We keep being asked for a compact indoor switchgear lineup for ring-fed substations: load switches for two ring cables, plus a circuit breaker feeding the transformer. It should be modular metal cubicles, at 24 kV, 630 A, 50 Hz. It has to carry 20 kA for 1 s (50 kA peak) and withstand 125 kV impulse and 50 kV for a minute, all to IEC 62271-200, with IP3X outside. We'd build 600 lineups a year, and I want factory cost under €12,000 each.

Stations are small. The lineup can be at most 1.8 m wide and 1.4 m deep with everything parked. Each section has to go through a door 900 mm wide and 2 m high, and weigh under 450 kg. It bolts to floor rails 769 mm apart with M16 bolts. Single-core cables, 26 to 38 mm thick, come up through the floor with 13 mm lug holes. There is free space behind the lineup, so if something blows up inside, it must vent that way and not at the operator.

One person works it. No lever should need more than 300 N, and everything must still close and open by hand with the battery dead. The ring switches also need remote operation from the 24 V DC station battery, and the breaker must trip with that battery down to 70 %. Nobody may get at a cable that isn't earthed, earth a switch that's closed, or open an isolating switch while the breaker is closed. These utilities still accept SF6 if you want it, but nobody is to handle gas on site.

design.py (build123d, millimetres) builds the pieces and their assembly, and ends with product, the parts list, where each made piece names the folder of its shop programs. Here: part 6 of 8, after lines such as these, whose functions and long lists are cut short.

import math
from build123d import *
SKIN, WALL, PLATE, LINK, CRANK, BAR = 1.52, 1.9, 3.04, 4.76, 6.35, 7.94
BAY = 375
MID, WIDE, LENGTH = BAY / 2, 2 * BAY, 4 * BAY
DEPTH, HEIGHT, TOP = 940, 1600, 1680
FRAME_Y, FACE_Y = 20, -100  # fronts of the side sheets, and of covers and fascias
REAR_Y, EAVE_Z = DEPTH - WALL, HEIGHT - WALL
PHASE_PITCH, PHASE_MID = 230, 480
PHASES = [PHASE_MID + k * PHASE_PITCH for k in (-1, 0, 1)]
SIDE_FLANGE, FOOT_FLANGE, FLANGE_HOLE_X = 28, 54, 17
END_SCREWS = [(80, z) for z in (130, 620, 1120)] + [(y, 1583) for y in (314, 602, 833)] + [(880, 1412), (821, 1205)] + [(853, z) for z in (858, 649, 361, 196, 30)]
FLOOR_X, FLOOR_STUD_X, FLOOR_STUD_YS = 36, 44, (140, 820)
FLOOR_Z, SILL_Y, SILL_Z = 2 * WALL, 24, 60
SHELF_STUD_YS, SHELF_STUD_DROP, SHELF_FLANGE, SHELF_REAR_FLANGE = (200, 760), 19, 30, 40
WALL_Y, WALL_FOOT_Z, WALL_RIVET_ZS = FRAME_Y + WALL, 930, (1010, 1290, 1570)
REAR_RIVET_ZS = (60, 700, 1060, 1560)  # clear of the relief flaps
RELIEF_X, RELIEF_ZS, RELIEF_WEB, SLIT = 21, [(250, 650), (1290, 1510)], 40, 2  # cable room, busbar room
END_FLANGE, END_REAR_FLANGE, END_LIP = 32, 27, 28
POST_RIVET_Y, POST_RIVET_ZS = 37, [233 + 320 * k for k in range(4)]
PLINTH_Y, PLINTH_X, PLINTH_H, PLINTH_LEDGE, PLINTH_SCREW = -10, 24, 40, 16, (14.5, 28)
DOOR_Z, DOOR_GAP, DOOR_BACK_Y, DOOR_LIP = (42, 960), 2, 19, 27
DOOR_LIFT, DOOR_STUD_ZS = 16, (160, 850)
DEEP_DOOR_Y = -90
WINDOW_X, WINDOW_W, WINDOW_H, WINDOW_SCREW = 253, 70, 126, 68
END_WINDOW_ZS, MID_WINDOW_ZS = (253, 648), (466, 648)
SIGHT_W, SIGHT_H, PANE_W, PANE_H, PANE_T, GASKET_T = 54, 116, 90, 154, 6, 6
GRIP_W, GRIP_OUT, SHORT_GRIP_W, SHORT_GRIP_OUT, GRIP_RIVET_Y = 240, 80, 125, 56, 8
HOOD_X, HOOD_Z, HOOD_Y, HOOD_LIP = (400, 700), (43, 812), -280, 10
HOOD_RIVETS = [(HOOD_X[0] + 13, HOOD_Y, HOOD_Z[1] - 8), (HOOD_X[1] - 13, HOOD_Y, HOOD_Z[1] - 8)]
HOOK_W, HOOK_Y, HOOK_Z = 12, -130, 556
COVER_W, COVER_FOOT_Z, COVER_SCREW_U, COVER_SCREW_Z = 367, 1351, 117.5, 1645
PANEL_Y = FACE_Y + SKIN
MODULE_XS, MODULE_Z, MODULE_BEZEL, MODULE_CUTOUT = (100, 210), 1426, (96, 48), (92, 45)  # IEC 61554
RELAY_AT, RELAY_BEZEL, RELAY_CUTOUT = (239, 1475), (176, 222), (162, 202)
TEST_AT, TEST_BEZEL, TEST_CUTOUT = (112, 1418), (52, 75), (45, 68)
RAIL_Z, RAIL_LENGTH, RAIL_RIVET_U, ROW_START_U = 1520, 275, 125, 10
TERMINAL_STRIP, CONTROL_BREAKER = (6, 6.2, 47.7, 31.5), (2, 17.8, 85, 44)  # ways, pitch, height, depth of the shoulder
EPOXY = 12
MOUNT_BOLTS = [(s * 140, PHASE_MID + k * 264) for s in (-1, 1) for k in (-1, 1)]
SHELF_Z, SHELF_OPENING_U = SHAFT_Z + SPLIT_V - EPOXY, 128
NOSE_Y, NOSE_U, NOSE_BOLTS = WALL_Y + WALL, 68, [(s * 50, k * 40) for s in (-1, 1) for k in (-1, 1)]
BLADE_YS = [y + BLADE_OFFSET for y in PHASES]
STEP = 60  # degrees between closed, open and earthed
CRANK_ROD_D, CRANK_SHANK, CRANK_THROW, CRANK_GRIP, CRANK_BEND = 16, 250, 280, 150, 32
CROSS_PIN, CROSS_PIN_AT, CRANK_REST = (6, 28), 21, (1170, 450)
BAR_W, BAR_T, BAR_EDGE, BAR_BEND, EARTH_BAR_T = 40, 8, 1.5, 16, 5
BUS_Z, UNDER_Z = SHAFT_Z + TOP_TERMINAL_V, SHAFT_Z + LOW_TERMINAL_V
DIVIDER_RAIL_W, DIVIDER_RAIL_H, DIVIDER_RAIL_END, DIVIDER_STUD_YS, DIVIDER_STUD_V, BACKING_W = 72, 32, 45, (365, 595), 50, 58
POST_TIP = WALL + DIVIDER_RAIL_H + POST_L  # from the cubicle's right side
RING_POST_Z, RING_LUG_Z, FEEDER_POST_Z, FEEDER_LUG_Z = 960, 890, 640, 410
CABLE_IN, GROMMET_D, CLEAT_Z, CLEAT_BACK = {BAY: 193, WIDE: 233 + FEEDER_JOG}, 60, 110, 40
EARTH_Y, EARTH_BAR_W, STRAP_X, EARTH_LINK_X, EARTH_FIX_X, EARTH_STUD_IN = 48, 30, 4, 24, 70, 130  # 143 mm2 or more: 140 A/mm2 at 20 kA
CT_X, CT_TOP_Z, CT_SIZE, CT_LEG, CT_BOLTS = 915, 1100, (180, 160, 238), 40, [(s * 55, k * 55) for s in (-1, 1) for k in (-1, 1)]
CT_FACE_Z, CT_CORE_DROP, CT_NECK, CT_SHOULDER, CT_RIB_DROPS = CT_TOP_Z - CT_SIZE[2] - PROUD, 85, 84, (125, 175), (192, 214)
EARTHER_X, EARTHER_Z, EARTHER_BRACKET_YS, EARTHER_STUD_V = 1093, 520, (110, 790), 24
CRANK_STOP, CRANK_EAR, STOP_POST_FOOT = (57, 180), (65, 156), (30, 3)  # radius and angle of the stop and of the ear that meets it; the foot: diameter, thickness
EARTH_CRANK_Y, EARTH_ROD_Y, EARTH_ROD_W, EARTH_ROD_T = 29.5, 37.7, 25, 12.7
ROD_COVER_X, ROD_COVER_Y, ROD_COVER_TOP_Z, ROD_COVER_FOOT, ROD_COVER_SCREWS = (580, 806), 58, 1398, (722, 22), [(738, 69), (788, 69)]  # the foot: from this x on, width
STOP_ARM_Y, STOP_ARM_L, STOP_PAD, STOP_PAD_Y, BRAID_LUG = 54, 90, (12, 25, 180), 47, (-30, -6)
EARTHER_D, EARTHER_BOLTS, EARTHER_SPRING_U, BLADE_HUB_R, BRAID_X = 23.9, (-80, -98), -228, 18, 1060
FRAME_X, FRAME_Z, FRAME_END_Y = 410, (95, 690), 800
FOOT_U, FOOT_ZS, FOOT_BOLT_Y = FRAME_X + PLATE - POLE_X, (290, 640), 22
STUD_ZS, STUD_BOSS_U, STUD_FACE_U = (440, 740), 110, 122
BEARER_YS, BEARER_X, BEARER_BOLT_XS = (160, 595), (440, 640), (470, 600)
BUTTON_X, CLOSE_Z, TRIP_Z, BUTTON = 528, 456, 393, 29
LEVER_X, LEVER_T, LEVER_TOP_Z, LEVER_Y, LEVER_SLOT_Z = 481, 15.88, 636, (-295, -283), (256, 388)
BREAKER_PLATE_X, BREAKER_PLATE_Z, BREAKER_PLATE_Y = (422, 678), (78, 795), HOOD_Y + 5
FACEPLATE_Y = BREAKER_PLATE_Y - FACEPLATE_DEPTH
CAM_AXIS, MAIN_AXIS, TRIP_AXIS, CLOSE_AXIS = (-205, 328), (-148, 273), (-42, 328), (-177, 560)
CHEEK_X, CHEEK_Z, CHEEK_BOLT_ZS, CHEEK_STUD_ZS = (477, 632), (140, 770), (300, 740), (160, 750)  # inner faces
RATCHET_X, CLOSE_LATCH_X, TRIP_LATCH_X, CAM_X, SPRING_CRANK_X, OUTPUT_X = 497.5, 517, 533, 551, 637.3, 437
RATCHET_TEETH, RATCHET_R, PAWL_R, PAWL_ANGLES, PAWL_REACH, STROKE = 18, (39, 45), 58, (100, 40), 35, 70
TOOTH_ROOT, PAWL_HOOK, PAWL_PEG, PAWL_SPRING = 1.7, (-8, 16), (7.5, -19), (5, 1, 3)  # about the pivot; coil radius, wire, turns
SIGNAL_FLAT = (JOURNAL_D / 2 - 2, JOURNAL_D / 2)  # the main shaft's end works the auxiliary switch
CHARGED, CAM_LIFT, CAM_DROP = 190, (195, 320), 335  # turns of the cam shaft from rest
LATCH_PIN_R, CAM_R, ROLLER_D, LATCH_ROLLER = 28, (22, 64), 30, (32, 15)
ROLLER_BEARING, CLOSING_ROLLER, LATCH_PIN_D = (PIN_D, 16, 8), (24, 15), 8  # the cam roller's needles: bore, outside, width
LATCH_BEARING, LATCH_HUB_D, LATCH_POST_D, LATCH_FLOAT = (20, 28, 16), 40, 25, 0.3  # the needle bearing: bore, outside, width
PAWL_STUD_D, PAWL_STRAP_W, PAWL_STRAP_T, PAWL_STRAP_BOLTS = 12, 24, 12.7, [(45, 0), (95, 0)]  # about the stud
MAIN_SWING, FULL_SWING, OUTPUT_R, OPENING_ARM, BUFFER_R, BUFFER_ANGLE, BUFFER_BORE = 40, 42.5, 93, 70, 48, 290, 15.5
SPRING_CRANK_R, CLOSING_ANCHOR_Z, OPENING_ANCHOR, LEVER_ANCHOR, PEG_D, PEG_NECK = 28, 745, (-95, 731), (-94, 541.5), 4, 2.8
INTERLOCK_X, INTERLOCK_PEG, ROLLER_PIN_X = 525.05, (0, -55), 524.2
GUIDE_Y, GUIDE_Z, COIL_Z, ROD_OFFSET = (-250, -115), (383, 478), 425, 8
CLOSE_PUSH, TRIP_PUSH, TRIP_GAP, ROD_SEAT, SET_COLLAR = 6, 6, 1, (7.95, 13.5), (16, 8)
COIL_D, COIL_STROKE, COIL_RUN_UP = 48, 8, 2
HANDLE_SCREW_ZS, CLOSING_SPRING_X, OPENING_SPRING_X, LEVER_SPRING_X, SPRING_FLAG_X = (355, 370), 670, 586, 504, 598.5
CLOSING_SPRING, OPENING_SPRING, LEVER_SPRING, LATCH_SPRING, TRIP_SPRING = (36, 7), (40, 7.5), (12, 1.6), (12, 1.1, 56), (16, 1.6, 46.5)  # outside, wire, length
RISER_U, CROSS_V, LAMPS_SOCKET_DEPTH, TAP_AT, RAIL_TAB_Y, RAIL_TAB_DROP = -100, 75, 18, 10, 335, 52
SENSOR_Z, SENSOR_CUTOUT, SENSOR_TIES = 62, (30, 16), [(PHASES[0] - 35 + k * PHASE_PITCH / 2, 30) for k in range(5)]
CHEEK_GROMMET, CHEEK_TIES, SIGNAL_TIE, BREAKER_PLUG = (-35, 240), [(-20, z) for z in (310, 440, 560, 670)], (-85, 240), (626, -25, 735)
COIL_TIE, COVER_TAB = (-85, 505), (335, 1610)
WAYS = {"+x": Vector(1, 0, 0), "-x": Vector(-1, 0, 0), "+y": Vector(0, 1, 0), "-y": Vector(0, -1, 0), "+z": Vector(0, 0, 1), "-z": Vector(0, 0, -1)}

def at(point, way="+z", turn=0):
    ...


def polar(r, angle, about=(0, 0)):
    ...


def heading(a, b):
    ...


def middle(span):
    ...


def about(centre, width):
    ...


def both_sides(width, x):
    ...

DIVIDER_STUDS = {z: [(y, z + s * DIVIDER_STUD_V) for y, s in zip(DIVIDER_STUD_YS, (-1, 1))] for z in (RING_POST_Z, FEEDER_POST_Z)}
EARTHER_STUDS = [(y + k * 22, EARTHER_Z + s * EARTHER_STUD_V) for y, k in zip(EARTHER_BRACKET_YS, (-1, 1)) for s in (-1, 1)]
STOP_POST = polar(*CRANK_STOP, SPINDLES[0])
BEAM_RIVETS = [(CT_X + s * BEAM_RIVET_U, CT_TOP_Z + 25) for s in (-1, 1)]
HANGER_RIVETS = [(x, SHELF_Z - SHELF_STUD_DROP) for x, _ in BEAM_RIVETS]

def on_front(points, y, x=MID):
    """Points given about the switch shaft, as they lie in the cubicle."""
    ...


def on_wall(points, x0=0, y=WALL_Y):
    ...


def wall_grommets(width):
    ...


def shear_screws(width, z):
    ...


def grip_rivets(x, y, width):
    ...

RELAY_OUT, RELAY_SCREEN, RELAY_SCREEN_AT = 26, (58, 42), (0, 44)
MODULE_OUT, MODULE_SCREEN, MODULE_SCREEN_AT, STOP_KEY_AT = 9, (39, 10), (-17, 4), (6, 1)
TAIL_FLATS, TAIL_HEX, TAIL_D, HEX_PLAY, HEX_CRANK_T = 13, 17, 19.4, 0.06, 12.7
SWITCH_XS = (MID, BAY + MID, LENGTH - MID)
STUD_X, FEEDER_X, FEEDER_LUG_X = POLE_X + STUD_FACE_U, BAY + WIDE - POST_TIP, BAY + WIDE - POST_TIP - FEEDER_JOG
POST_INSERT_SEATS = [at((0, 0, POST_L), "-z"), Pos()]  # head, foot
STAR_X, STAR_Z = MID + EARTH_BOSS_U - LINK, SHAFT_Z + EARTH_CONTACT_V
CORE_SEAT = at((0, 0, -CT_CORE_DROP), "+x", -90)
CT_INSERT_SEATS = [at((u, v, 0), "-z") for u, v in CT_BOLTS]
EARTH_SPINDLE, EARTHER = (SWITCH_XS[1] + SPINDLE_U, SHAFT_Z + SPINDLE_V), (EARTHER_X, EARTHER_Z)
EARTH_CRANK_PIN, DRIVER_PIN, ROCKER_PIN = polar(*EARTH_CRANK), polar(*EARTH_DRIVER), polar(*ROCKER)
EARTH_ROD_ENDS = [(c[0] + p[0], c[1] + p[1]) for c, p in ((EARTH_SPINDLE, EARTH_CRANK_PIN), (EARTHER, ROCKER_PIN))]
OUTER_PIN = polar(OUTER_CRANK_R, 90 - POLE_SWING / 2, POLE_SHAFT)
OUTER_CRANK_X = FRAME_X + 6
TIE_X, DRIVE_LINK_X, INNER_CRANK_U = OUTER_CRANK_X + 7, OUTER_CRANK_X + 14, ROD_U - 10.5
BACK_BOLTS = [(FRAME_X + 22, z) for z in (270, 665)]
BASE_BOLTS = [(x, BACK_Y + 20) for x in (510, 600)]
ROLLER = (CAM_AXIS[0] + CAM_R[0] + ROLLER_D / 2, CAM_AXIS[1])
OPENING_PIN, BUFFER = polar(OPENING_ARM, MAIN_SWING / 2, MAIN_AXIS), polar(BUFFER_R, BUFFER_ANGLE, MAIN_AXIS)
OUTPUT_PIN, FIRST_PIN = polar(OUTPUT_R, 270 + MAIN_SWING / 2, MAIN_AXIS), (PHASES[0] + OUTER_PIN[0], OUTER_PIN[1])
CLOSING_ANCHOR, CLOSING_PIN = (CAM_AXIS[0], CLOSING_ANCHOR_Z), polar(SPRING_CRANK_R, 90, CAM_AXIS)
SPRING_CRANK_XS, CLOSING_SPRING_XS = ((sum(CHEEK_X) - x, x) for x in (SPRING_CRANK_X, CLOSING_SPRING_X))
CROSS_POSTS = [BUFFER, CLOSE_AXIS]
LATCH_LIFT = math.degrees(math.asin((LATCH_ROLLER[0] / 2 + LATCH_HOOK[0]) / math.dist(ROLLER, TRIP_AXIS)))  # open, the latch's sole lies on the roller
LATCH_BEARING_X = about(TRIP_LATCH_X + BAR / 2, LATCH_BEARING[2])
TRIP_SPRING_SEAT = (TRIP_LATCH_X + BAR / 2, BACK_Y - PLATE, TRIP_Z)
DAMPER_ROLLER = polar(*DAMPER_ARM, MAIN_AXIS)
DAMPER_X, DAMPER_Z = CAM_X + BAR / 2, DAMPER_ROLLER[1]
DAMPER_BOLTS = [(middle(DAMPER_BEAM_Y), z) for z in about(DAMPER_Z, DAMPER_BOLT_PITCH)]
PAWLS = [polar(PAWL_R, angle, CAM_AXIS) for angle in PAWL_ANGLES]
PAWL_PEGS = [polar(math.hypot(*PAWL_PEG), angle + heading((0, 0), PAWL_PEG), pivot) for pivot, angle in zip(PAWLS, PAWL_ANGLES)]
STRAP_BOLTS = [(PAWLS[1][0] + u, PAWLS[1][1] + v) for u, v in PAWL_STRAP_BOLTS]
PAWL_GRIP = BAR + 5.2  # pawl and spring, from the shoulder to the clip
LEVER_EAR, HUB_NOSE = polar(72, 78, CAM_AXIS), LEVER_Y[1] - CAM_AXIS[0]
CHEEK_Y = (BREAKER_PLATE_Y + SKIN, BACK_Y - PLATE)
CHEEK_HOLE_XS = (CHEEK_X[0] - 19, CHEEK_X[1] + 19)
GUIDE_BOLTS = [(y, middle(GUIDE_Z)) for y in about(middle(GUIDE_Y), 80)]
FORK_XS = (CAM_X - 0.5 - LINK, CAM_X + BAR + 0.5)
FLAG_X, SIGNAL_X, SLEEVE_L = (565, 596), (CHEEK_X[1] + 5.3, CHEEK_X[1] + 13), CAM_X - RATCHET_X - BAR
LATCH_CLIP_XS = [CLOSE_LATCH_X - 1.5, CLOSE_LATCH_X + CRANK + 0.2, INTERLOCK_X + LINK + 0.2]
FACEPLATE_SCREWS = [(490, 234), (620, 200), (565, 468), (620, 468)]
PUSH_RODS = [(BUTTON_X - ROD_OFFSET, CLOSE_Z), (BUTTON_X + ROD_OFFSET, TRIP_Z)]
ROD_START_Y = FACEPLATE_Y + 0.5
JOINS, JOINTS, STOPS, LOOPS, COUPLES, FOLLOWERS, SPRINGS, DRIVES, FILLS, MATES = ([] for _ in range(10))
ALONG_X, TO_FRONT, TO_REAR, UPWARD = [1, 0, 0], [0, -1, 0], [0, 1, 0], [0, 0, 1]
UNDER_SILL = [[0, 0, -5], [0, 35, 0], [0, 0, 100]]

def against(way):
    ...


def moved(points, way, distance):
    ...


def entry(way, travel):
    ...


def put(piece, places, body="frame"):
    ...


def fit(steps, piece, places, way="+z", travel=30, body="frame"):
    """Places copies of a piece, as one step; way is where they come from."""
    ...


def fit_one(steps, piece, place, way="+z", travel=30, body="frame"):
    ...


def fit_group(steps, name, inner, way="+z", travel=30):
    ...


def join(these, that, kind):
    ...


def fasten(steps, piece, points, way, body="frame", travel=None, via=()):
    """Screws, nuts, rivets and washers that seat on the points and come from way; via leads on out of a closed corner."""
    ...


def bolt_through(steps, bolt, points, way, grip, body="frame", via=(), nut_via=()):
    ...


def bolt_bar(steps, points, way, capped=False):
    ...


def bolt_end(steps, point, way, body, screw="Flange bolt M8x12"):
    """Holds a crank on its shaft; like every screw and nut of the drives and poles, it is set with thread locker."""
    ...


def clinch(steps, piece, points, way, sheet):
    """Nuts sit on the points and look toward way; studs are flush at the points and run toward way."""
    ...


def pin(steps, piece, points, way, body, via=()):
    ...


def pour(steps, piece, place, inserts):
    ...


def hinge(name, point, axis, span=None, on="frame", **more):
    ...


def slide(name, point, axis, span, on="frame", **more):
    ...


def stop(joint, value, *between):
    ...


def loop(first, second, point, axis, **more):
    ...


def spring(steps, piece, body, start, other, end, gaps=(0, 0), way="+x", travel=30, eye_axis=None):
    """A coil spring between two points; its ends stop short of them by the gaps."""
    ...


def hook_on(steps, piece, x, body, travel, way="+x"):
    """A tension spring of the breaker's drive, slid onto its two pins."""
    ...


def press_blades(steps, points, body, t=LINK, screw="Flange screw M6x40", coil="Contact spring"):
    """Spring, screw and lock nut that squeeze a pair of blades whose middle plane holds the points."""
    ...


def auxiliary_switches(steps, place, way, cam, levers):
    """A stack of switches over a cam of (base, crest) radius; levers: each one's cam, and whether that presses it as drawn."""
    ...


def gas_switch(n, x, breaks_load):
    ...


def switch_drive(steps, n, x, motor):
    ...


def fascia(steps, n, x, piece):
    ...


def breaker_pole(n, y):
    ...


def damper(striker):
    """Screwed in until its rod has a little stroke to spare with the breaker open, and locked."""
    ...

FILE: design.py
def breaker_drive():
    def lay(x, point, turn=0):
        return at((x, *point), "+x", turn)

    def bushed_cheek(inner, piece, k, way):
        side = fit_one(inner, piece, Pos())
        join(fit(inner, "Shaft bush", [at((CHEEK_X[k], *p), way) for p in (CAM_AXIS, MAIN_AXIS)], way, 15), side, "press")
        return side

    def sprung_pawl(inner, k, body, carrier, travel):
        place = lay(RATCHET_X + BAR + 0.9, PAWLS[k], PAWL_ANGLES[k])
        pawl = fit_one(inner, "Pawl", lay(RATCHET_X, PAWLS[k], PAWL_ANGLES[k]), "+x", travel, body)
        tips = [list((place * Pos(*p)).position) for p in ((*PAWL_HOOK, -3), (*PAWL_PEG, 3))]
        SPRINGS.append({"copy": fit_one(inner, "Pawl spring", place, "+x", travel, carrier), "from": [carrier, tips[1]], "to": [body, tips[0]]})
        return pawl

    def cam_roller(inner, name, centre, way):
        ring = []
        roller = fit_one(ring, "Cam roller", lay(CAM_X, centre), body="main shaft")
        join(fit_one(ring, "Roller bearing", lay(CAM_X + (BAR - ROLLER_BEARING[2]) / 2, centre), "+x", body="main shaft"), roller, "press")
        fit_group(inner, name, ring, way, 40)
        return roller

    steps, hand, main, right, guide, front = ([] for _ in range(6))
    left = bushed_cheek(steps, "Left cheek", 0, "+x")
    join(fit_one(steps, "Dowel 4x40", lay(CHEEK_X[0] - PLATE, PAWL_PEGS[1]), "+x"), left, "press")
    join(fit_one(steps, "Necked pin 4x35", lay(LEVER_SPRING_X, LEVER_ANCHOR), "+x"), left, "press")
    strap = fit_one(steps, "Pawl strap", lay(CHEEK_X[0] - PLATE - PAWL_STRAP_T, PAWLS[1]), "-x")
    stud = fit_one(steps, "Pawl stud", lay(CHEEK_X[0], PAWLS[1]), "+x")
    join([left, strap], stud, "press")
    fasten(steps, "Bolt M8x16", [(CHEEK_X[0], *p) for p in STRAP_BOLTS], "+x")
    hub = fit_one(hand, "Lever hub", lay(LEVER_X, CAM_AXIS), body="charging lever")
    join(fit_one(hand, "Dowel 4x30", lay(LEVER_X, PAWL_PEGS[0]), "+x", body="charging lever"), hub, "press")
    join(fit_one(hand, "Necked pin 4x25", lay(LEVER_SPRING_X, LEVER_EAR), "+x", body="charging lever"), hub, "press")
    pawls = [sprung_pawl(hand, 0, "driving pawl", "charging lever", 30)]
    pin(hand, "Pawl pin", [(LEVER_X - 0.2, *PAWLS[0])], "-x", "charging lever")
    fit_group(steps, "lever set", hand, "+x", 40)
    hook_on(steps, "Lever spring", LEVER_SPRING_X, "charging lever", 30)
    fit_one(steps, "Cam shaft", lay(0, CAM_AXIS), "+x", 60, "cam shaft")
    wheel, rest = [], polar(LATCH_PIN_R, -CHARGED, CAM_AXIS)
    ratchet = fit_one(wheel, "Ratchet", lay(RATCHET_X, CAM_AXIS), body="cam shaft")
    axle = fit_one(wheel, "Dowel 8x26", lay(RATCHET_X, rest), "+x", body="cam shaft")
    prop = fit_one(wheel, "Closing roller", lay(RATCHET_X + 26 - CLOSING_ROLLER[1], rest), "+x", body="cam shaft")
    join([ratchet, prop], axle, "press")
    fit_group(steps, "ratchet set", wheel, "+x", 160)
    pawls.append(sprung_pawl(steps, 1, "holding pawl", "frame", 160))
    fit_one(steps, "E-clip 6", lay(RATCHET_X + PAWL_GRIP, PAWLS[1], 180), "+y", 12)
    fit_one(steps, "Shaft sleeve", lay(RATCHET_X + BAR, CAM_AXIS), "+x", 160, "cam shaft")
    fit(steps, "Cross post", [lay(CHEEK_X[0], p) for p in CROSS_POSTS], "+x", 180)
    fit_one(steps, "Anchor stud", lay(0, CLOSING_ANCHOR), "+x", 60)
    fit_one(steps, "Spring post", lay(0, OPENING_ANCHOR), "+x")
    fit_one(steps, "Latch post", lay(0, TRIP_AXIS), "+x")
    fasten(steps, "Bolt M8x16", [(CHEEK_X[0] - PLATE, *p) for p in CROSS_POSTS], "-x")
    buffer = fit_one(steps, "Buffer", lay(FORK_XS[0] - 1, BUFFER), "+x", 120)
    join(buffer, "Cross post-1", "press")
    pegged, hooked = [], []
    latches = fit(pegged, "Closing latch", [lay(CLOSE_LATCH_X, CLOSE_AXIS)], body="closing latch")
    peg = fit_one(pegged, "Dowel 6x18", lay(INTERLOCK_X + LINK - 18, CLOSE_AXIS) * Pos(*INTERLOCK_PEG), "+x", body="closing latch")
    join(peg, latches[0], "press")
    fit_group(steps, "closing latch set", pegged, "+x", 140)
    fit(steps, "E-clip 12", [lay(x, CLOSE_AXIS, 180) for x in LATCH_CLIP_XS[:2]], "+y", 22)
    interlock = fit_one(steps, "Interlock lever", lay(INTERLOCK_X, CLOSE_AXIS), "+x", 140, "interlock lever")
    fit_one(steps, "E-clip 12", lay(LATCH_CLIP_XS[2], CLOSE_AXIS, 180), "+y", 22)
    latches += fit(hooked, "Trip latch", [lay(TRIP_LATCH_X, TRIP_AXIS, -LATCH_LIFT)], body="trip latch")
    join(fit_one(hooked, "Latch bearing", lay(LATCH_BEARING_X[0], TRIP_AXIS), "+x", body="trip latch"), latches[1], "press")
    fit_group(steps, "trip latch set", hooked, "+x", 140)
    fit_one(steps, "Latch sleeve", lay(LATCH_BEARING_X[1] + LATCH_FLOAT, TRIP_AXIS), "+x", 110)
    spring(steps, "Latch spring", "closing latch", (CLOSE_LATCH_X + CRANK / 2, CLOSE_AXIS[0] + 6, CLOSE_Z), "frame", (CLOSE_LATCH_X + CRANK / 2, GUIDE_Y[1], CLOSE_Z), way="+y")
    spring(steps, "Trip spring", "trip latch", *moved([TRIP_SPRING_SEAT], "-y", TRIP_SPRING[2]), "frame", TRIP_SPRING_SEAT, way="+y")

    shaft = fit_one(main, "Main shaft", lay(0, MAIN_AXIS), body="main shaft")
    forks = [fit_one(main, "Roller fork", lay(x, MAIN_AXIS), "+x", 110, "main shaft") for x in FORK_XS]
    join(forks, shaft, "weld")
    cam_roller(main, "cam roller set", ROLLER, "+z")
    striker = cam_roller(main, "damper roller set", DAMPER_ROLLER, "-z")
    pins = fit(main, "Dowel 12x40", [lay(ROLLER_PIN_X, ROLLER)], "-x", 45, "main shaft") + fit(main, "Spring pin", [lay(0, OPENING_PIN)], "+x", body="main shaft")
    pins += fit(main, "Dowel 12x20", [lay(DAMPER_X - 10, DAMPER_ROLLER)], "-x", body="main shaft")
    for fork in forks:
        join(pins, fork, "press")
    catch = fit_one(main, "Latch roller", lay(FORK_XS[0] - LATCH_ROLLER[1], ROLLER), "-x", body="main shaft")
    join(catch, pins[0], "press")
    fit_one(main, "Position flag", lay(FLAG_X[0], MAIN_AXIS), "-z", 20, "main shaft")
    fasten(main, "Screw M6x12", [(middle(FLAG_X), MAIN_AXIS[0], MAIN_AXIS[1] - 10 - SKIN)], "-z", "main shaft")
    fit_one(main, "Closing cam", lay(CAM_X, CAM_AXIS), "-y", 60, "cam shaft")  # held between the forks, it slides onto its shaft with them
    fit_group(steps, "main shaft set", main, "+x", 230)
    fit_one(steps, "Flag sleeve", lay(CAM_X + BAR, CAM_AXIS), "+x", 110, "cam shaft")
    fit_one(steps, "Spring flag", lay(SPRING_FLAG_X, CAM_AXIS), "+x", 60, "cam shaft")
    fit_group(steps, "damper set", damper(striker), "+y", 40)
    fasten(steps, "Bolt M8x16", [(CHEEK_X[0] - PLATE, *p) for p in DAMPER_BOLTS], "-x")

    fit_one(guide, "Button guide", Pos())
    coil_at = at((PUSH_RODS[1][0], GUIDE_Y[1], COIL_Z), "+y")
    coil = put("Trip coil", [coil_at]) + put("Trip plunger", [coil_at], "trip coil")
    guide.append({"put": coil, **entry([[0, -66, 0], [0, 0, 90]], 0)})
    fasten(guide, "Flange nut M12", [(PUSH_RODS[1][0], GUIDE_Y[1] + PLATE, COIL_Z)], "+y", travel=60)
    fit_group(steps, "button guide set", guide, "+x", 160)
    hook_on(steps, "Opening spring", OPENING_SPRING_X, "main shaft", 120)
    side = bushed_cheek(right, "Right cheek", 1, "-x")
    join(fasten(right, "Plate grommet", [(CHEEK_X[1] + PLATE, *CHEEK_GROMMET)], "+x"), side, "snap")
    fit_group(steps, "right cheek set", right, "+x", 160)
    fasten(steps, "Bolt M6x16", [(CHEEK_X[1] + PLATE, *p) for p in GUIDE_BOLTS], "+x")
    fasten(steps, "Bolt M8x16", [(CHEEK_X[1] + PLATE, *p) for p in CROSS_POSTS + DAMPER_BOLTS], "+x")

    fit_one(steps, "Output lever", lay(OUTPUT_X, MAIN_AXIS), "-x", 40, "main shaft")
    bolt_end(steps, (OUTPUT_X, *MAIN_AXIS), "-x", "main shaft")
    auxiliary_switches(steps, lay(CHEEK_X[1] + PLATE, MAIN_AXIS, 180), "+x", SIGNAL_FLAT, {"breaker signal": (shaft, False)})
    for x, spring_x, way, turn in zip(SPRING_CRANK_XS, CLOSING_SPRING_XS, ("-x", "+x"), (180, 0)):
        throw = []
        crank = fit_one(throw, "Spring crank", at((x, *CAM_AXIS), way, turn), body="cam shaft")
        join(fit_one(throw, "Crank stud", at((x, *CLOSING_PIN), way), way, body="cam shaft"), crank, "weld")
        fit_group(steps, f"spring crank set at {x:.0f}", throw, way)
        bolt_end(steps, *moved([(x, *CAM_AXIS)], way, BAR), way, "cam shaft", "Collar screw M8x12")
        hook_on(steps, "Closing spring", spring_x, "cam shaft", 40, way)

    rods, collars, seat = [], [], (PUSH_RODS[1][0], GUIDE_Y[1] - LATCH_SPRING[2], TRIP_Z)
    spring(steps, "Latch spring", "trip button", seat, "frame", *moved([seat], "+y", LATCH_SPRING[2]), way=[[0, -60, 0], [0, 0, 100], [0, -120, 0]])
    fit_one(steps, "Set collar", at(seat, "-y"), [[30, 0, 0], [0, 0, 100], [0, -160, 0]], body="trip button")  # the rod is threaded through both
    for kind, (x, z), turn, stroke in zip(("Closing", "Trip"), PUSH_RODS, (180, 0), (CLOSE_PUSH, TRIP_PUSH)):
        push, name = [], f"{kind.lower()} button"
        rods += fit(push, f"{kind} rod", [at((x, ROD_START_Y, z), "+y")], body=name)
        join(fit_one(push, f"{kind} button", at((BUTTON_X, FACEPLATE_Y - 2, z), "-y", turn), "-y", body=name), rods[-1], "press")
        collars += fit(push, "E-clip 6", [at((x, GUIDE_Y[0] - stroke, z), "-y")], "-x", 12, name)
        fit_group(steps, name + " set", push, "-y", 240)
    fasten(steps, "Set screw M4x4", [(seat[0], seat[1] - SET_COLLAR[1] / 2, TRIP_Z + SET_COLLAR[0] / 2)], "+z", "trip button", 100, [[0, -160, 0]])
    panel = fit_one(front, "Breaker plate", Pos())
    join(fasten(front, "Weld stud M6x12", [(x, CHEEK_Y[0], z) for x in CHEEK_HOLE_XS for z in CHEEK_STUD_ZS], "+y"), panel, "weld")
    face = fit_one(front, "Faceplate", Pos(), "-y")
    fasten(front, "Tapping screw 2.9x6.5", [(x, BREAKER_PLATE_Y + SKIN, z) for x, z in FACEPLATE_SCREWS], "+y")
    fit_group(steps, "breaker front", front, "-y", 40)
    fasten(steps, "Nut M6", [(x, CHEEK_Y[0] + PLATE, z) for x in CHEEK_HOLE_XS for z in CHEEK_STUD_ZS], "+y")
    fit_one(steps, "Charging handle", Pos(LEVER_X + LEVER_T / 2), "-y", body="charging lever")
    fasten(steps, "Screw M6x20", [(LEVER_X + LEVER_T / 2, LEVER_Y[0], z) for z in HANDLE_SCREW_ZS], "-y", "charging lever")

    hinge("charging lever", (LEVER_X + LEVER_T / 2, *CAM_AXIS), ALONG_X, [0, STROKE])
    hinge("cam shaft", (CAM_X, *CAM_AXIS), ALONG_X, after={"closing button": CLOSE_PUSH, "main shaft": -FULL_SWING})
    hinge("main shaft", (CAM_X, *MAIN_AXIS), ALONG_X, [-FULL_SWING, 0])
    for end in (0, STROKE):
        stop("charging lever", end, hub, stud)
    for end in (-FULL_SWING, 0):
        stop("main shaft", end, forks[0], buffer)
    for name, pawl, point, on in zip(("driving pawl", "holding pawl"), pawls, PAWLS, ("charging lever", "frame")):
        hinge(name, (RATCHET_X + BAR / 2, *point), ALONG_X, [-15, 0], on)
        FOLLOWERS.append({"joint": name, "between": [pawl, ratchet], "toward": 1})
    for kind, (x, z), push, collar in zip(("Closing", "Trip"), PUSH_RODS, (CLOSE_PUSH, TRIP_PUSH), collars):
        slide(f"{kind.lower()} button", (x, GUIDE_Y[0], z), TO_REAR, [0, push], holds_by="hand")
        stop(f"{kind.lower()} button", 0, f"{kind} button-1", face)
        stop(f"{kind.lower()} button", push, collar, "Button guide-1")
    slide("trip coil", (PUSH_RODS[1][0], GUIDE_Y[1], COIL_Z), TO_REAR, [0, COIL_STROKE])
    DRIVES.append({"joint": "trip coil", "by": coil, "rated": 60, "peak": 120, "speed": 800, "brake": False})
    hinge("closing latch", (CLOSE_LATCH_X + CRANK / 2, *CLOSE_AXIS), ALONG_X, [0, 4.4])
    hinge("trip latch", (TRIP_LATCH_X + BAR / 2, *TRIP_AXIS), ALONG_X, [-6.5, 9.2])
    FOLLOWERS.append({"joint": "closing latch", "between": [latches[0], rods[0], prop], "toward": -1})
    FOLLOWERS.append({"joint": "trip latch", "between": [latches[1], rods[1], coil[1], catch], "toward": 1})
    hinge("interlock lever", (INTERLOCK_X + LINK / 2, *CLOSE_AXIS), ALONG_X, [0, 4.4])
    FOLLOWERS.append({"joint": "interlock lever", "between": [interlock, peg, pins[0]], "toward": -1})
    FOLLOWERS.append({"joint": "locking bolt", "between": ["Locking bolt-1", interlock], "toward": -1})
    return steps


def breaker():
    steps, past_flange = [], [[0, 30, 0]]
    fit_one(steps, "Breaker frame", Pos())
    for n, y in enumerate(PHASES, 1):
        fit_group(steps, f"pole {n}", breaker_pole(n, y), "+x", 230)
    fasten(steps, "Bolt M8x16", [(FRAME_X, y + s * FOOT_BOLT_Y, z) for y in PHASES for z in FOOT_ZS for s in (-1, 1)], "-x")
    fit_one(steps, "Tie bar", at((TIE_X, *FIRST_PIN), "+x"), "-y", 730, "tie bar")
    for n, y in enumerate(PHASES[1:], 2):
        pin(steps, "Link pin", [(OUTER_CRANK_X, y + OUTER_PIN[0], OUTER_PIN[1])], "-x", f"pole shaft {n}")
    fit_one(steps, "Drive link", at((DRIVE_LINK_X, *OUTPUT_PIN), "+x", heading(OUTPUT_PIN, FIRST_PIN)), "-y", 280, "drive link")
    pin(steps, "Long link pin", [(OUTER_CRANK_X, *FIRST_PIN)], "-x", "pole shaft 1")
    fit_one(steps, "Drive back", Pos(), "-y", 200)
    bolt_through(steps, "Bolt M8x16", [(x, CHEEK_Y[1], z) for x, z in BACK_BOLTS], "-y", 2 * PLATE, nut_via=past_flange)
    bolt_through(steps, "Bolt M8x16", [(x, y, FRAME_Z[0]) for x, y in BASE_BOLTS], "-z", 2 * PLATE, nut_via=past_flange)
    fit_group(steps, "breaker drive", breaker_drive(), "-y", 40)
    bolt_through(steps, "Bolt M8x16", [(x, CHEEK_Y[1] - PLATE, z) for x in CHEEK_HOLE_XS for z in CHEEK_BOLT_ZS], "-y", 2 * PLATE, nut_via=past_flange)
    pin(steps, "Long link pin", [(DRIVE_LINK_X, *OUTPUT_PIN)], "-x", "main shaft")
    hinge("drive link", (OUTPUT_X, *OUTPUT_PIN), ALONG_X, on="main shaft")
    loop("drive link", "pole shaft 1", (DRIVE_LINK_X + CRANK / 2, *FIRST_PIN), ALONG_X)
    hinge("tie bar", (TIE_X, *FIRST_PIN), ALONG_X, on="pole shaft 1")
    for n, y in enumerate(PHASES[1:], 2):
        loop("tie bar", f"pole shaft {n}", (TIE_X + CRANK / 2, y + OUTER_PIN[0], OUTER_PIN[1]), ALONG_X)
    return steps


def divider_post(place):
    steps = []
    head = fit_one(steps, "Post insert", place * POST_INSERT_SEATS[0])
    capacitor = fit_one(steps, "Divider capacitor", place, "+x")
    join(capacitor, head, "solder")
    foot = fit_one(steps, "Post insert", place * POST_INSERT_SEATS[1], "+x")
    pour(steps, "Divider post", place, [head, capacitor, foot])
    return steps


def dividers(wall_x, z):
    steps, foot = [], wall_x - DIVIDER_RAIL_H
    rail = fit_one(steps, "Divider rail", at((wall_x, 0, z), "-x"))
    join(fasten(steps, "Earth tab", [(wall_x - PLATE, RAIL_TAB_Y, z - RAIL_TAB_DROP)], "-x"), rail, "weld")
    for y in PHASES:
        fit_group(steps, f"divider post at {foot:.0f}, {y}", divider_post(at((foot, y, z), "-x")), "-x")
    fit_one(steps, "Backing bar", at((foot + PLATE, 0, z), "+x"), "+x", 40)
    fasten(steps, "Bar bolt M10x30", [(foot + PLATE + BAR, y, z) for y in PHASES], "+x")
    return steps


def transformer(n, place):
    steps, ring = [], []
    primary = fit_one(steps, "Transformer primary", place)
    core = fit_one(ring, "Transformer core", place * CORE_SEAT)
    winding = fit_one(ring, "Secondary winding", place * CORE_SEAT, {"in_place": "wound"})
    join(winding, core, "glue")  # wound on, and bonded by the resin poured round it
    fit_group(steps, f"wound core {n}", ring, {"along": primary})
    terminals = fit_one(steps, "Secondary terminals", place, "+x")
    join(winding, terminals, "solder")
    inserts = fit(steps, "Insert M8", [place * seat for seat in CT_INSERT_SEATS])
    pour(steps, "Transformer body", place, [primary, winding, terminals, *inserts])
    return steps


def transformers():
    steps = []
    fit_one(steps, "Transformer beam", Pos())
    for n, y in enumerate(PHASES, 1):
        fit_group(steps, f"current transformer {n}", transformer(n, Pos(CT_X, y, CT_TOP_Z)), "-z")
    fasten(steps, "Flange bolt M8x12", [(CT_X + u, y + v, CT_TOP_Z + WALL) for y in PHASES for u, v in CT_BOLTS], "+z")
    return steps


def cable_earther():
    def spot(y, u=0, v=0):
        return (EARTHER_X + u, y, EARTHER_Z + v)

    steps, body, outside = [], "earthing blades", BAR / 2 + CRANK
    shaft = fit_one(steps, "Earthing shaft", at(spot(0), "+y"), body=body)
    for y in PHASES:
        join(fit_one(steps, "Blade hub", at(spot(y - BAR / 2), "+y"), "+y", 600, body), shaft, "weld")
    for y, way in zip(EARTHER_BRACKET_YS, ("-y", "+y")):
        fit_one(steps, "Earthing bracket", at(spot(y), way), way, 90)
    join(fit_one(steps, "Stop arm", at(spot(STOP_ARM_Y + EARTH_ROD_T), "-y"), "-y", 50, body), shaft, "weld")
    fasten(steps, "Flange bolt M10x16", [spot(STOP_ARM_Y + EARTH_ROD_T, *BRAID_LUG)], "+y", body)
    for way in ("-y", "+y"):
        fit(steps, "Earthing blade", [at(p, way) for p in moved([spot(y) for y in PHASES], way, BAR / 2)], body=body)
    fit(steps, "Star bridge", [Pos(*spot(y)) for y in about(PHASE_MID, PHASE_PITCH)], "-z", 50, body)
    fasten(steps, "Flange bolt M6x40", [spot(y - outside - LINK * (y > PHASES[0]), u) for y in PHASES for u in EARTHER_BOLTS], "-y", body)
    fasten(steps, "Nut M6", [spot(y + outside + LINK * (y < PHASES[2]), u) for y in PHASES for u in EARTHER_BOLTS], "+y", body, 22)
    fit(steps, "Blade spacer", [at(spot(y + BAR / 2, EARTHER_SPRING_U), "-y") for y in PHASES], body=body)
    press_blades(steps, [spot(y, EARTHER_SPRING_U) for y in PHASES], body, CRANK, "Flange screw M6x45")
    fit_one(steps, "Earthing rocker", at(spot(EARTH_CRANK_Y + BAR), "-y"), "-y", body=body)
    bolt_end(steps, spot(EARTH_CRANK_Y), "-y", body, "Collar screw M8x12")
    hinge(body, spot(PHASE_MID), TO_FRONT)
    return steps


def earthing_linkage(steps):
    def lay(y):
        return at((EARTH_SPINDLE[0], y, EARTH_SPINDLE[1]), "-y")

    (top_x, top_z), (low_x, low_z), spindle, body, keyed = *EARTH_ROD_ENDS, "earthing spindle 2", "cable earthing crank", []
    back, out = EARTH_ROD_Y + EARTH_ROD_T, polar(-1000, heading(*EARTH_ROD_ENDS))
    ring = fit_one(steps, "Stop ring", at(*on_front([STOP_POST], NOSE_Y + STOP_POST_FOOT[1], SWITCH_XS[1]), "+y"), "+y", 22)
    join(ring, "Stop post-1", "press")
    fit_one(steps, "Rod spacer", lay(EARTH_CRANK_Y - 0.2), "+y", 30, spindle)
    crank = fit_one(steps, "Earthing crank", lay(EARTH_CRANK_Y + BAR), "+y", 25, body)
    driver = fit_one(keyed, "Earthing driver", lay(EARTH_ROD_Y + HEX_CRANK_T), body=spindle)
    peg = fit_one(keyed, "Dowel 10x20", lay(EARTH_ROD_Y + HEX_CRANK_T) * Pos(*DRIVER_PIN), "-y", body=spindle)
    join(peg, driver, "press")
    fit_group(steps, "earthing driver set", keyed, "+y", 20)
    bolt_end(steps, tuple(lay(EARTH_ROD_Y + HEX_CRANK_T).position), "+y", spindle, "Collar screw M8x12")
    fit_one(steps, "Earthing rod", at((top_x, back, top_z), "-y", heading(*EARTH_ROD_ENDS)), [[18, 0, 58], [out[0], 0, out[1]]], body="earthing rod")
    pin(steps, "Long link pin", [(top_x, back + 0.1, top_z)], "+y", body)
    pin(steps, "Long link pin", [(low_x, EARTH_CRANK_Y - 0.1, low_z)], "-y", "earthing blades")
    fit_one(steps, "Rod cover", Pos(), "+z", 160)
    fasten(steps, "Tapping screw 4.2x9.5", [(*p, SHELF_Z + SKIN) for p in ROD_COVER_SCREWS], "+z")
    hinge(body, lay(EARTH_CRANK_Y + BAR / 2).position, TO_FRONT, [-STEP, 0])
    FOLLOWERS.append({"joint": body, "between": [crank, peg], "pushed": True})
    stop(spindle, 0, crank, ring)
    hinge("earthing rod", (top_x, back - EARTH_ROD_T / 2, top_z), TO_FRONT, on=body)
    loop("earthing rod", "earthing blades", (low_x, back - EARTH_ROD_T / 2, low_z), TO_FRONT)


def side_sheet(piece, x, way):
    steps, s = [], sum(WAYS[way])
    sheet = fit_one(steps, piece, Pos(x))
    clinch(steps, "Stud M6x12", [(x, y, SHELF_Z - SHELF_STUD_DROP) for y in SHELF_STUD_YS], way, sheet)
    clinch(steps, "Stud M6x12", [(x + s * FLOOR_STUD_X, y, 0) for y in FLOOR_STUD_YS], "+z", sheet)
    clinch(steps, "Door stud", [(x + s * FLANGE_HOLE_X, FRAME_Y, z) for z in DOOR_STUD_ZS], "-y", sheet)
    return steps, sheet


def control_row(x):
    """Piece, sizes and middle of the bus terminals, the control breaker and the load terminals."""
    row, edge = [], x + ROW_START_U
    for piece, sizes in (("Terminal strip", TERMINAL_STRIP), ("Control breaker", CONTROL_BREAKER), ("Terminal strip", TERMINAL_STRIP)):
        row.append((piece, sizes, edge + sizes[0] * sizes[1] / 2))
        edge += sizes[0] * sizes[1]
    return row


def control_rail(steps, x):
    rail = fit_one(steps, "DIN rail", at((x, WALL_Y, RAIL_Z), "-y"), "-y")
    fasten(steps, "Rail rivet", [(x + s * RAIL_RIVET_U, WALL_Y - 1, RAIL_Z) for s in (-1, 1)], "-y")
    MATES.append([rail, "DIN rail"])
    for piece, _, u in control_row(x):
        device = fit_one(steps, piece, at((u, WALL_Y - 2, RAIL_Z), "-y"), [[x + RAIL_LENGTH / 2 + 20 - u, 0, 0], [0, -130, 0]])
        if piece == "Terminal strip":
            join(device, rail, "clamp")

def cubicle(n, x0, width):
    def named(piece):
        return f"Wide {piece.lower()}" if feeder else piece

    feeder, steps, floor = width == WIDE, [], []
    x, x1, corner, cable_x = x0 + MID, x0 + width, Pos(x0), x0 + width - CABLE_IN[width]
    post_z, lug_z = (FEEDER_POST_Z, FEEDER_LUG_Z) if feeder else (RING_POST_Z, RING_LUG_Z)
    flange_xs = (x0 + FLANGE_HOLE_X, x1 - FLANGE_HOLE_X)

    fit_group(steps, f"left side {n}", side_sheet("Left side sheet", x0, "+x")[0])
    wall = fit_one(steps, named("Front wall"), corner, "+x", 60)
    fasten(steps, "Rivet", [(flange_xs[0], FRAME_Y, z) for z in WALL_RIVET_ZS], "-y")
    join(fasten(steps, "Wall grommet", on_wall(wall_grommets(width), x0), "-y"), wall, "snap")
    fit_one(steps, named("Shelf"), corner, "+x", 60)
    fasten(steps, "Nut M6", [(x0 + 2 * WALL, y, SHELF_Z - SHELF_STUD_DROP) for y in SHELF_STUD_YS], "+x")
    fit_group(steps, f"gas switch {n}", gas_switch(n, x, not feeder), "+z", 680)
    bolt_through(steps, "Flange bolt M8x25", [(x + u, y, SHELF_Z + EPOXY) for u, y in MOUNT_BOLTS], "+z", EPOXY + WALL)
    fit_one(steps, "Star bar", at((x0 + STAR_X, 0, STAR_Z), "+x"), [[0, 0, -250], [width, 0, 0]])
    fasten(steps, "Bolt M8x16", [(x0 + STAR_X, y, STAR_Z) for y in BLADE_YS], "-x")
    if not feeder:
        fit(steps, "Ring pad", [Pos(x0, y) for y in PHASES], "+x", 250)
        bolt_bar(steps, [(x, y, UNDER_Z - BAR_T) for y in PHASES], "-z", capped=True)

    right, sheet = side_sheet("Right side sheet", x1, "-x")
    studs = [(x1, y, z) for y, z in DIVIDER_STUDS[post_z]]
    clinch(right, "Stud M6x12", studs, "-x", sheet)
    join(fit_one(right, "Short wire rail" if feeder else "Wire rail", Pos(x1), "-x"), sheet, "weld")
    fit_group(right, f"dividers {n}", dividers(x1 - WALL, post_z), "-x", 60)
    fasten(right, "Nut M6", moved(studs, "-x", WALL + PLATE), "-x")
    if feeder:
        studs = [(x1, y, z) for y, z in EARTHER_STUDS]
        clinch(right, "Stud M6x12", studs, "-x", sheet)
        join(fit_one(right, "Stop pad", Pos(x1 - WALL, STOP_PAD_Y, EARTHER_Z), "-x"), sheet, "glue")
        fit_group(right, "cable earthing switch", cable_earther(), "-x", 300)
        fasten(right, "Nut M6", moved(studs, "-x", WALL + PLATE), "-x")
    fit_group(steps, f"right side {n}", right, "+x", 250)
    fasten(steps, "Rivet", [(flange_xs[1], FRAME_Y, z) for z in WALL_RIVET_ZS], "-y")
    fasten(steps, "Nut M6", [(x1 - 2 * WALL, y, SHELF_Z - SHELF_STUD_DROP) for y in SHELF_STUD_YS], "-x", via=[[-20, 0, 0], [0, 0, -60]])
    if feeder:
        fit_group(steps, "transformer set", transformers(), "+y", 950)
        fasten(steps, "Rivet", on_wall(BEAM_RIVETS), "-y")
        fasten(steps, "Rivet", on_wall(HANGER_RIVETS, y=REAR_Y - 0.5), "+y")

    pan = fit_one(floor, named("Floor"), corner)
    join(fit_one(floor, "Cleat rail", Pos(cable_x + CLEAT_BACK)), pan, "weld")
    for y in BEARER_YS * feeder:
        inner = []
        bearer = fit_one(inner, "Breaker bearer", Pos(0, y, FLOOR_Z))
        clinch(inner, "Clinch nut M6", [(u, y, FRAME_Z[0] - WALL) for u in BEARER_BOLT_XS], "-z", bearer)
        fit_group(floor, f"bearer at {y}", inner)
        join(bearer, pan, "weld")
    fit(floor, "Cable grommet", [Pos(cable_x, y, FLOOR_Z) for y in PHASES])
    if not feeder:
        join(fasten(floor, "Current sensor", [(cable_x + CLEAT_BACK, y, SENSOR_Z) for y in PHASES], "-x"), f"Cleat rail-{n}", "snap")
    fasten(floor, "Cable cleat", [(cable_x + CLEAT_BACK, y, CLEAT_Z) for y in PHASES], "-x")
    fasten(floor, "Bolt M8x16", [(cable_x + CLEAT_BACK + WALL, y, CLEAT_Z) for y in PHASES], "+x")
    fit_group(steps, f"floor {n}", floor, [[0, 0, 15], [0, DEPTH, 0]])
    fasten(steps, "Nut M6", [(x0 + u, y, FLOOR_Z) for u in both_sides(width, FLOOR_STUD_X) for y in FLOOR_STUD_YS], "+z", travel=80)

    bar_top = SILL_Z + EARTH_BAR_T
    tilted = {"turn": {"at": [x0 + EARTH_BAR_T, EARTH_Y, bar_top], "axis": TO_FRONT, "angle": 35}, "path": [[30, 0, 5], [0, -100, 0]]}
    fit_one(steps, "Long earth bar" if feeder else "Earth bar", Pos(x0, EARTH_Y, SILL_Z), tilted)
    bolt_through(steps, "Bolt M8x16", [(x0 + EARTH_FIX_X, EARTH_Y, bar_top)], "+z", EARTH_BAR_T + WALL, nut_via=UNDER_SILL)
    if feeder:
        bolt_through(steps, "Bar bolt M10x25", [(BRAID_X, EARTH_Y, bar_top)], "+z", EARTH_BAR_T + WALL, nut_via=UNDER_SILL)
    lug_stud(steps, [(x1 - EARTH_STUD_IN, EARTH_Y, bar_top)], "+z", EARTH_BAR_T + WALL, UNDER_SILL)
    fit_one(steps, "Earth strap", Pos(x0, EARTH_Y), [[0, 60, 0], [0, 0, -35], [0, 790, 0], [27, 0, 0], [0, 100, 0]])
    bolt_through(steps, "Bolt M8x20", [(x0 + STAR_X - LINK, EARTH_Y, STAR_Z)], "-x", 2 * LINK, via=[[0, 40, 0], [0, 0, -400]], nut_via=[[0, 0, -400]])
    if x0:
        fit_one(steps, "Earth link", Pos(x0, EARTH_Y, SILL_Z - LINK), "-x", 40)
    out = [[0, 0, 10], [40, 0, 0]]
    bolt_through(steps, "Bar bolt M10x30", [(x0 + EARTH_LINK_X, EARTH_Y, bar_top + LINK)], "+z", EARTH_BAR_T + LINK * (2 if x0 else 1), via=out, nut_via=UNDER_SILL + out)

    switch_drive(steps, n, x, motor=not feeder)
    if feeder:
        earthing_linkage(steps)
        fit_group(steps, "circuit breaker", breaker(), "-y", 950)
        fasten(steps, "Bolt M6x16", [(u, y, FRAME_Z[0] + PLATE) for u in BEARER_BOLT_XS for y in BEARER_YS], "+z", via=[[200, 0, 0], [0, 0, 150], [0, DEPTH, 0]])
        for y in PHASES:
            brazed = []
            bar = fit_one(brazed, "Feeder pad", Pos(0, y))
            join(fit_one(brazed, "Earthing contact", at((FEEDER_LUG_X, y, EARTHER_Z), "+x", 90), "+x"), bar, "solder")  # silver brazed
            fit_group(steps, f"feeder bar at {y}", brazed, [[-60, 0, 0], [0, 750, 0]])
        for piece in ("Dropper", "Riser"):
            fit(steps, piece, [Pos(0, y) for y in PHASES], "+y", 750)
        bolt_bar(steps, [(u, y, z - BAR_T) for y in PHASES for u, z in ((x, UNDER_Z), (CT_X - CT_LEG, CT_FACE_Z), (CT_X + CT_LEG, CT_FACE_Z))], "-z", capped=True)
        bolt_bar(steps, [(STUD_X + BAR_T, y, z) for y in PHASES for z in STUD_ZS], "+x", capped=True)
    bolt_bar(steps, [(x1 - POST_TIP - BAR_T, y, post_z) for y in PHASES], "-x", capped=feeder)
    lug_side = "-x" if feeder else "+x"  # away from the nearer earth
    heads = [(FEEDER_LUG_X if feeder else x1 - POST_TIP - BAR_T, y, lug_z) for y in PHASES]
    palms = moved(heads, lug_side, BAR_T)
    lug_bolts = lug_stud(steps, palms, lug_side, BAR_T)
    boots = fit(steps, "Terminal boot", [at(p, against(lug_side), -90) for p in heads], against(lug_side), 25)
    caps = fit(steps, "Stud cap", [at(p, lug_side, 90 if feeder else -90) for p in palms], lug_side)
    for boot, cap, bolt in zip(boots, caps, lug_bolts):
        join([boot, cap], bolt, "press")

    control_rail(steps, x)
    back = []
    panel = fit_one(back, named("Rear wall"), corner)
    join(fit(back, named("Flap ledge"), [Pos(x0, 0, z) for z, _ in RELIEF_ZS], "-y"), panel, "weld")
    fasten(back, "Shear screw M3x8", moved([p for z, _ in RELIEF_ZS for p in shear_screws(width, z)], "+x", x0), "+y")
    fit_group(steps, f"rear wall {n}", back, "+y", 40)
    fasten(steps, "Rivet", [(u, DEPTH, z) for u in flange_xs for z in REAR_RIVET_ZS], "+y")
    fit_one(steps, named("Plinth"), corner, "-y")
    fasten(steps, "Screw M6x12", [(x0 + u, FRAME_Y - SKIN, PLINTH_SCREW[1]) for u in both_sides(width, PLINTH_SCREW[0])], "-y")
    fascia(steps, n, x, "Disconnector fascia" if feeder else "Switch fascia")
    if feeder:
        fascia(steps, 0, x + BAY, "Feeder fascia")
    return steps


def lug_stud(steps, points, way, grip, via=()):
    """A bolt that stands out of a bar's face, with the nut for a cable lug."""
    names = fasten(steps, "Bolt M12x35", moved(points, way, -grip), against(way), via=via)
    fasten(steps, "Flange nut M12", points, way, travel=32)
    MATES.append([names[0], "stud M12", list(points[0]), list(WAYS[way])])
    return names


def end_wall(steps, piece, x, way):
    inner, s = [], sum(WAYS[way])
    fit_one(inner, piece, Pos(x))
    fit_one(inner, "End post", Pos(x + s * (END_FLANGE - WALL), POST_RIVET_Y, middle(POST_RIVET_ZS[1:3])) * Rot(0, 90 + 90 * s, 0), [[0, 40, 0], [s * 40, 0, 0]])
    fasten(inner, "Rivet", [(x + s * END_FLANGE, POST_RIVET_Y, z) for z in POST_RIVET_ZS], way)
    fit_group(steps, piece.lower() + " set", inner, way)
    fasten(steps, "Screw M6x12", [(x + s * WALL, y, z) for y, z in END_SCREWS], way)


def cover(steps, k):
    def instrument(point, case, *parts):
        names = put(case, [at((x0 + point[0], PANEL_Y, point[1]), "-y")])
        for piece, (u, v), out in parts:
            names += put(piece, [at((x0 + point[0] + u, PANEL_Y - out, point[1] + v), "-y")])
        inner.append({"put": names, **entry("-y", 105)})
        join(names[0], panel, "snap")

    inner, x0, end = [], k * BAY, k in (0, 3)
    shell = fit_one(inner, "Switch cover" if end else "Breaker cover", Pos(x0))
    panel = fit_one(inner, ("Module plate", "Blank plate", "Relay plate", "Module plate")[k], Pos(x0), "+y", 130)
    join(panel, shell, "weld")
    if k != 1:
        join(fasten(inner, "Earth tab", on_wall([COVER_TAB], x0, PANEL_Y), "+y", travel=130), shell, "weld")
    if end:
        instrument((MODULE_XS[0], MODULE_Z), "Fault indicator", ("Indicator screen", MODULE_SCREEN_AT, MODULE_OUT))
        instrument((MODULE_XS[1], MODULE_Z), "Motor control", ("Opening key", STOP_KEY_AT, MODULE_OUT))
    if k == 2:
        instrument(RELAY_AT, "Relay", ("Relay screen", RELAY_SCREEN_AT, RELAY_OUT))
        instrument(TEST_AT, "Test block")
    fit_group(steps, f"cover {k + 1}", inner, "-y", 150)
    fasten(steps, "Screw M4x10", [(x0 + MID + s * COVER_SCREW_U, FACE_Y, COVER_SCREW_Z) for s in (-1, 1)], "-y")


def door(steps, n, x0, width):
    inner, body, feeder = [], f"door {n}", width == WIDE
    face_y, grip_w = (DEEP_DOOR_Y, SHORT_GRIP_W) if feeder else (0, GRIP_W)
    leaf = keyholed = fit_one(inner, "Breaker door" if feeder else "Cable door", Pos(x0), body=body)
    if feeder:
        box = []
        hood = fit_one(box, "Hood", Pos(), body=body)
        for piece, way in (("Hood top", "+z"), ("Hood bottom", "-z")):
            join(fit_one(box, piece, Pos(), way, body=body), hood, "weld")
        fasten(box, "Small rivet", HOOD_RIVETS, "-y", body)
        for u, way in ((HOOD_X[0] - HOOK_W, "-x"), (HOOD_X[1], "+x")):
            join(fit_one(box, "Hood handle", Pos(u, HOOK_Y, HOOK_Z), way, body=body), hood, "weld")
        fit_group(inner, "hood set", box, "-y")
        join(hood, leaf, "weld")
    else:
        strips = fit(inner, "Keyhole strip", [Pos(x0), Pos(x0 + width, 2 * DOOR_BACK_Y - SKIN) * Rot(0, 0, 180)], "+y", body=body)
        join(strips, leaf, "weld")
        keyholed = strips[0]
    bays = [x0 + MID + k for k in range(0, width, BAY)]
    grips = fit(inner, "Short door grip" if feeder else "Door grip", [Pos(u, face_y, DOOR_Z[1]) for u in bays], body=body)
    fasten(inner, "Small rivet", moved([p for u in bays for p in grip_rivets(u, face_y, grip_w)], "+z", WALL), "+z", body)
    windows = [(x0 + width - BAY + WINDOW_X, face_y, z) for z in (MID_WINDOW_ZS if feeder else END_WINDOW_ZS)]
    fasten(inner, "Window gasket", moved(windows, "+y", SKIN), "+y", body, 120)
    fasten(inner, "Window pane", moved(windows, "+y", SKIN + GASKET_T), "+y", body, 120)
    fasten(inner, "Tapping screw 2.9x13", [p for way in ("-z", "+z") for p in moved(windows, way, WINDOW_SCREW)], "-y", body)
    fit_group(steps, f"{body} set", inner, [[0, 0, DOOR_LIFT], [0, -330, 0]])
    steps[-1]["aside"] = {f"Door bolt-{n}": [0, 0, DOOR_LIFT]}
    FOLLOWERS.append({"joint": f"door bolt {n}", "between": [f"Door bolt-{n}", grips[0]], "toward": -1})
    slide(body, (x0 + FLANGE_HOLE_X, DOOR_BACK_Y - SKIN / 2, DOOR_STUD_ZS[1]), UPWARD, [0, DOOR_LIFT + 3], holds_by="hand")
    for end in (0, DOOR_LIFT + 3):
        stop(body, end, keyholed, f"Door stud-{4 * n - 2}")


def operating_lever(steps):
    inner, place = [], at((*CRANK_REST, HEIGHT + CRANK_ROD_D / 2), "+y")
    rod = fit_one(inner, "Operating lever", place)
    join(fit_one(inner, "Dowel 6x28", place * at((-CROSS_PIN[1] / 2, 0, CROSS_PIN_AT), "+x"), "-x"), rod, "press")
    fit_group(steps, "operating lever set", inner, "+z", 100)
    join(rod, "Roof-2", "rests")  # a loose tool, which the operator keeps near the lineup
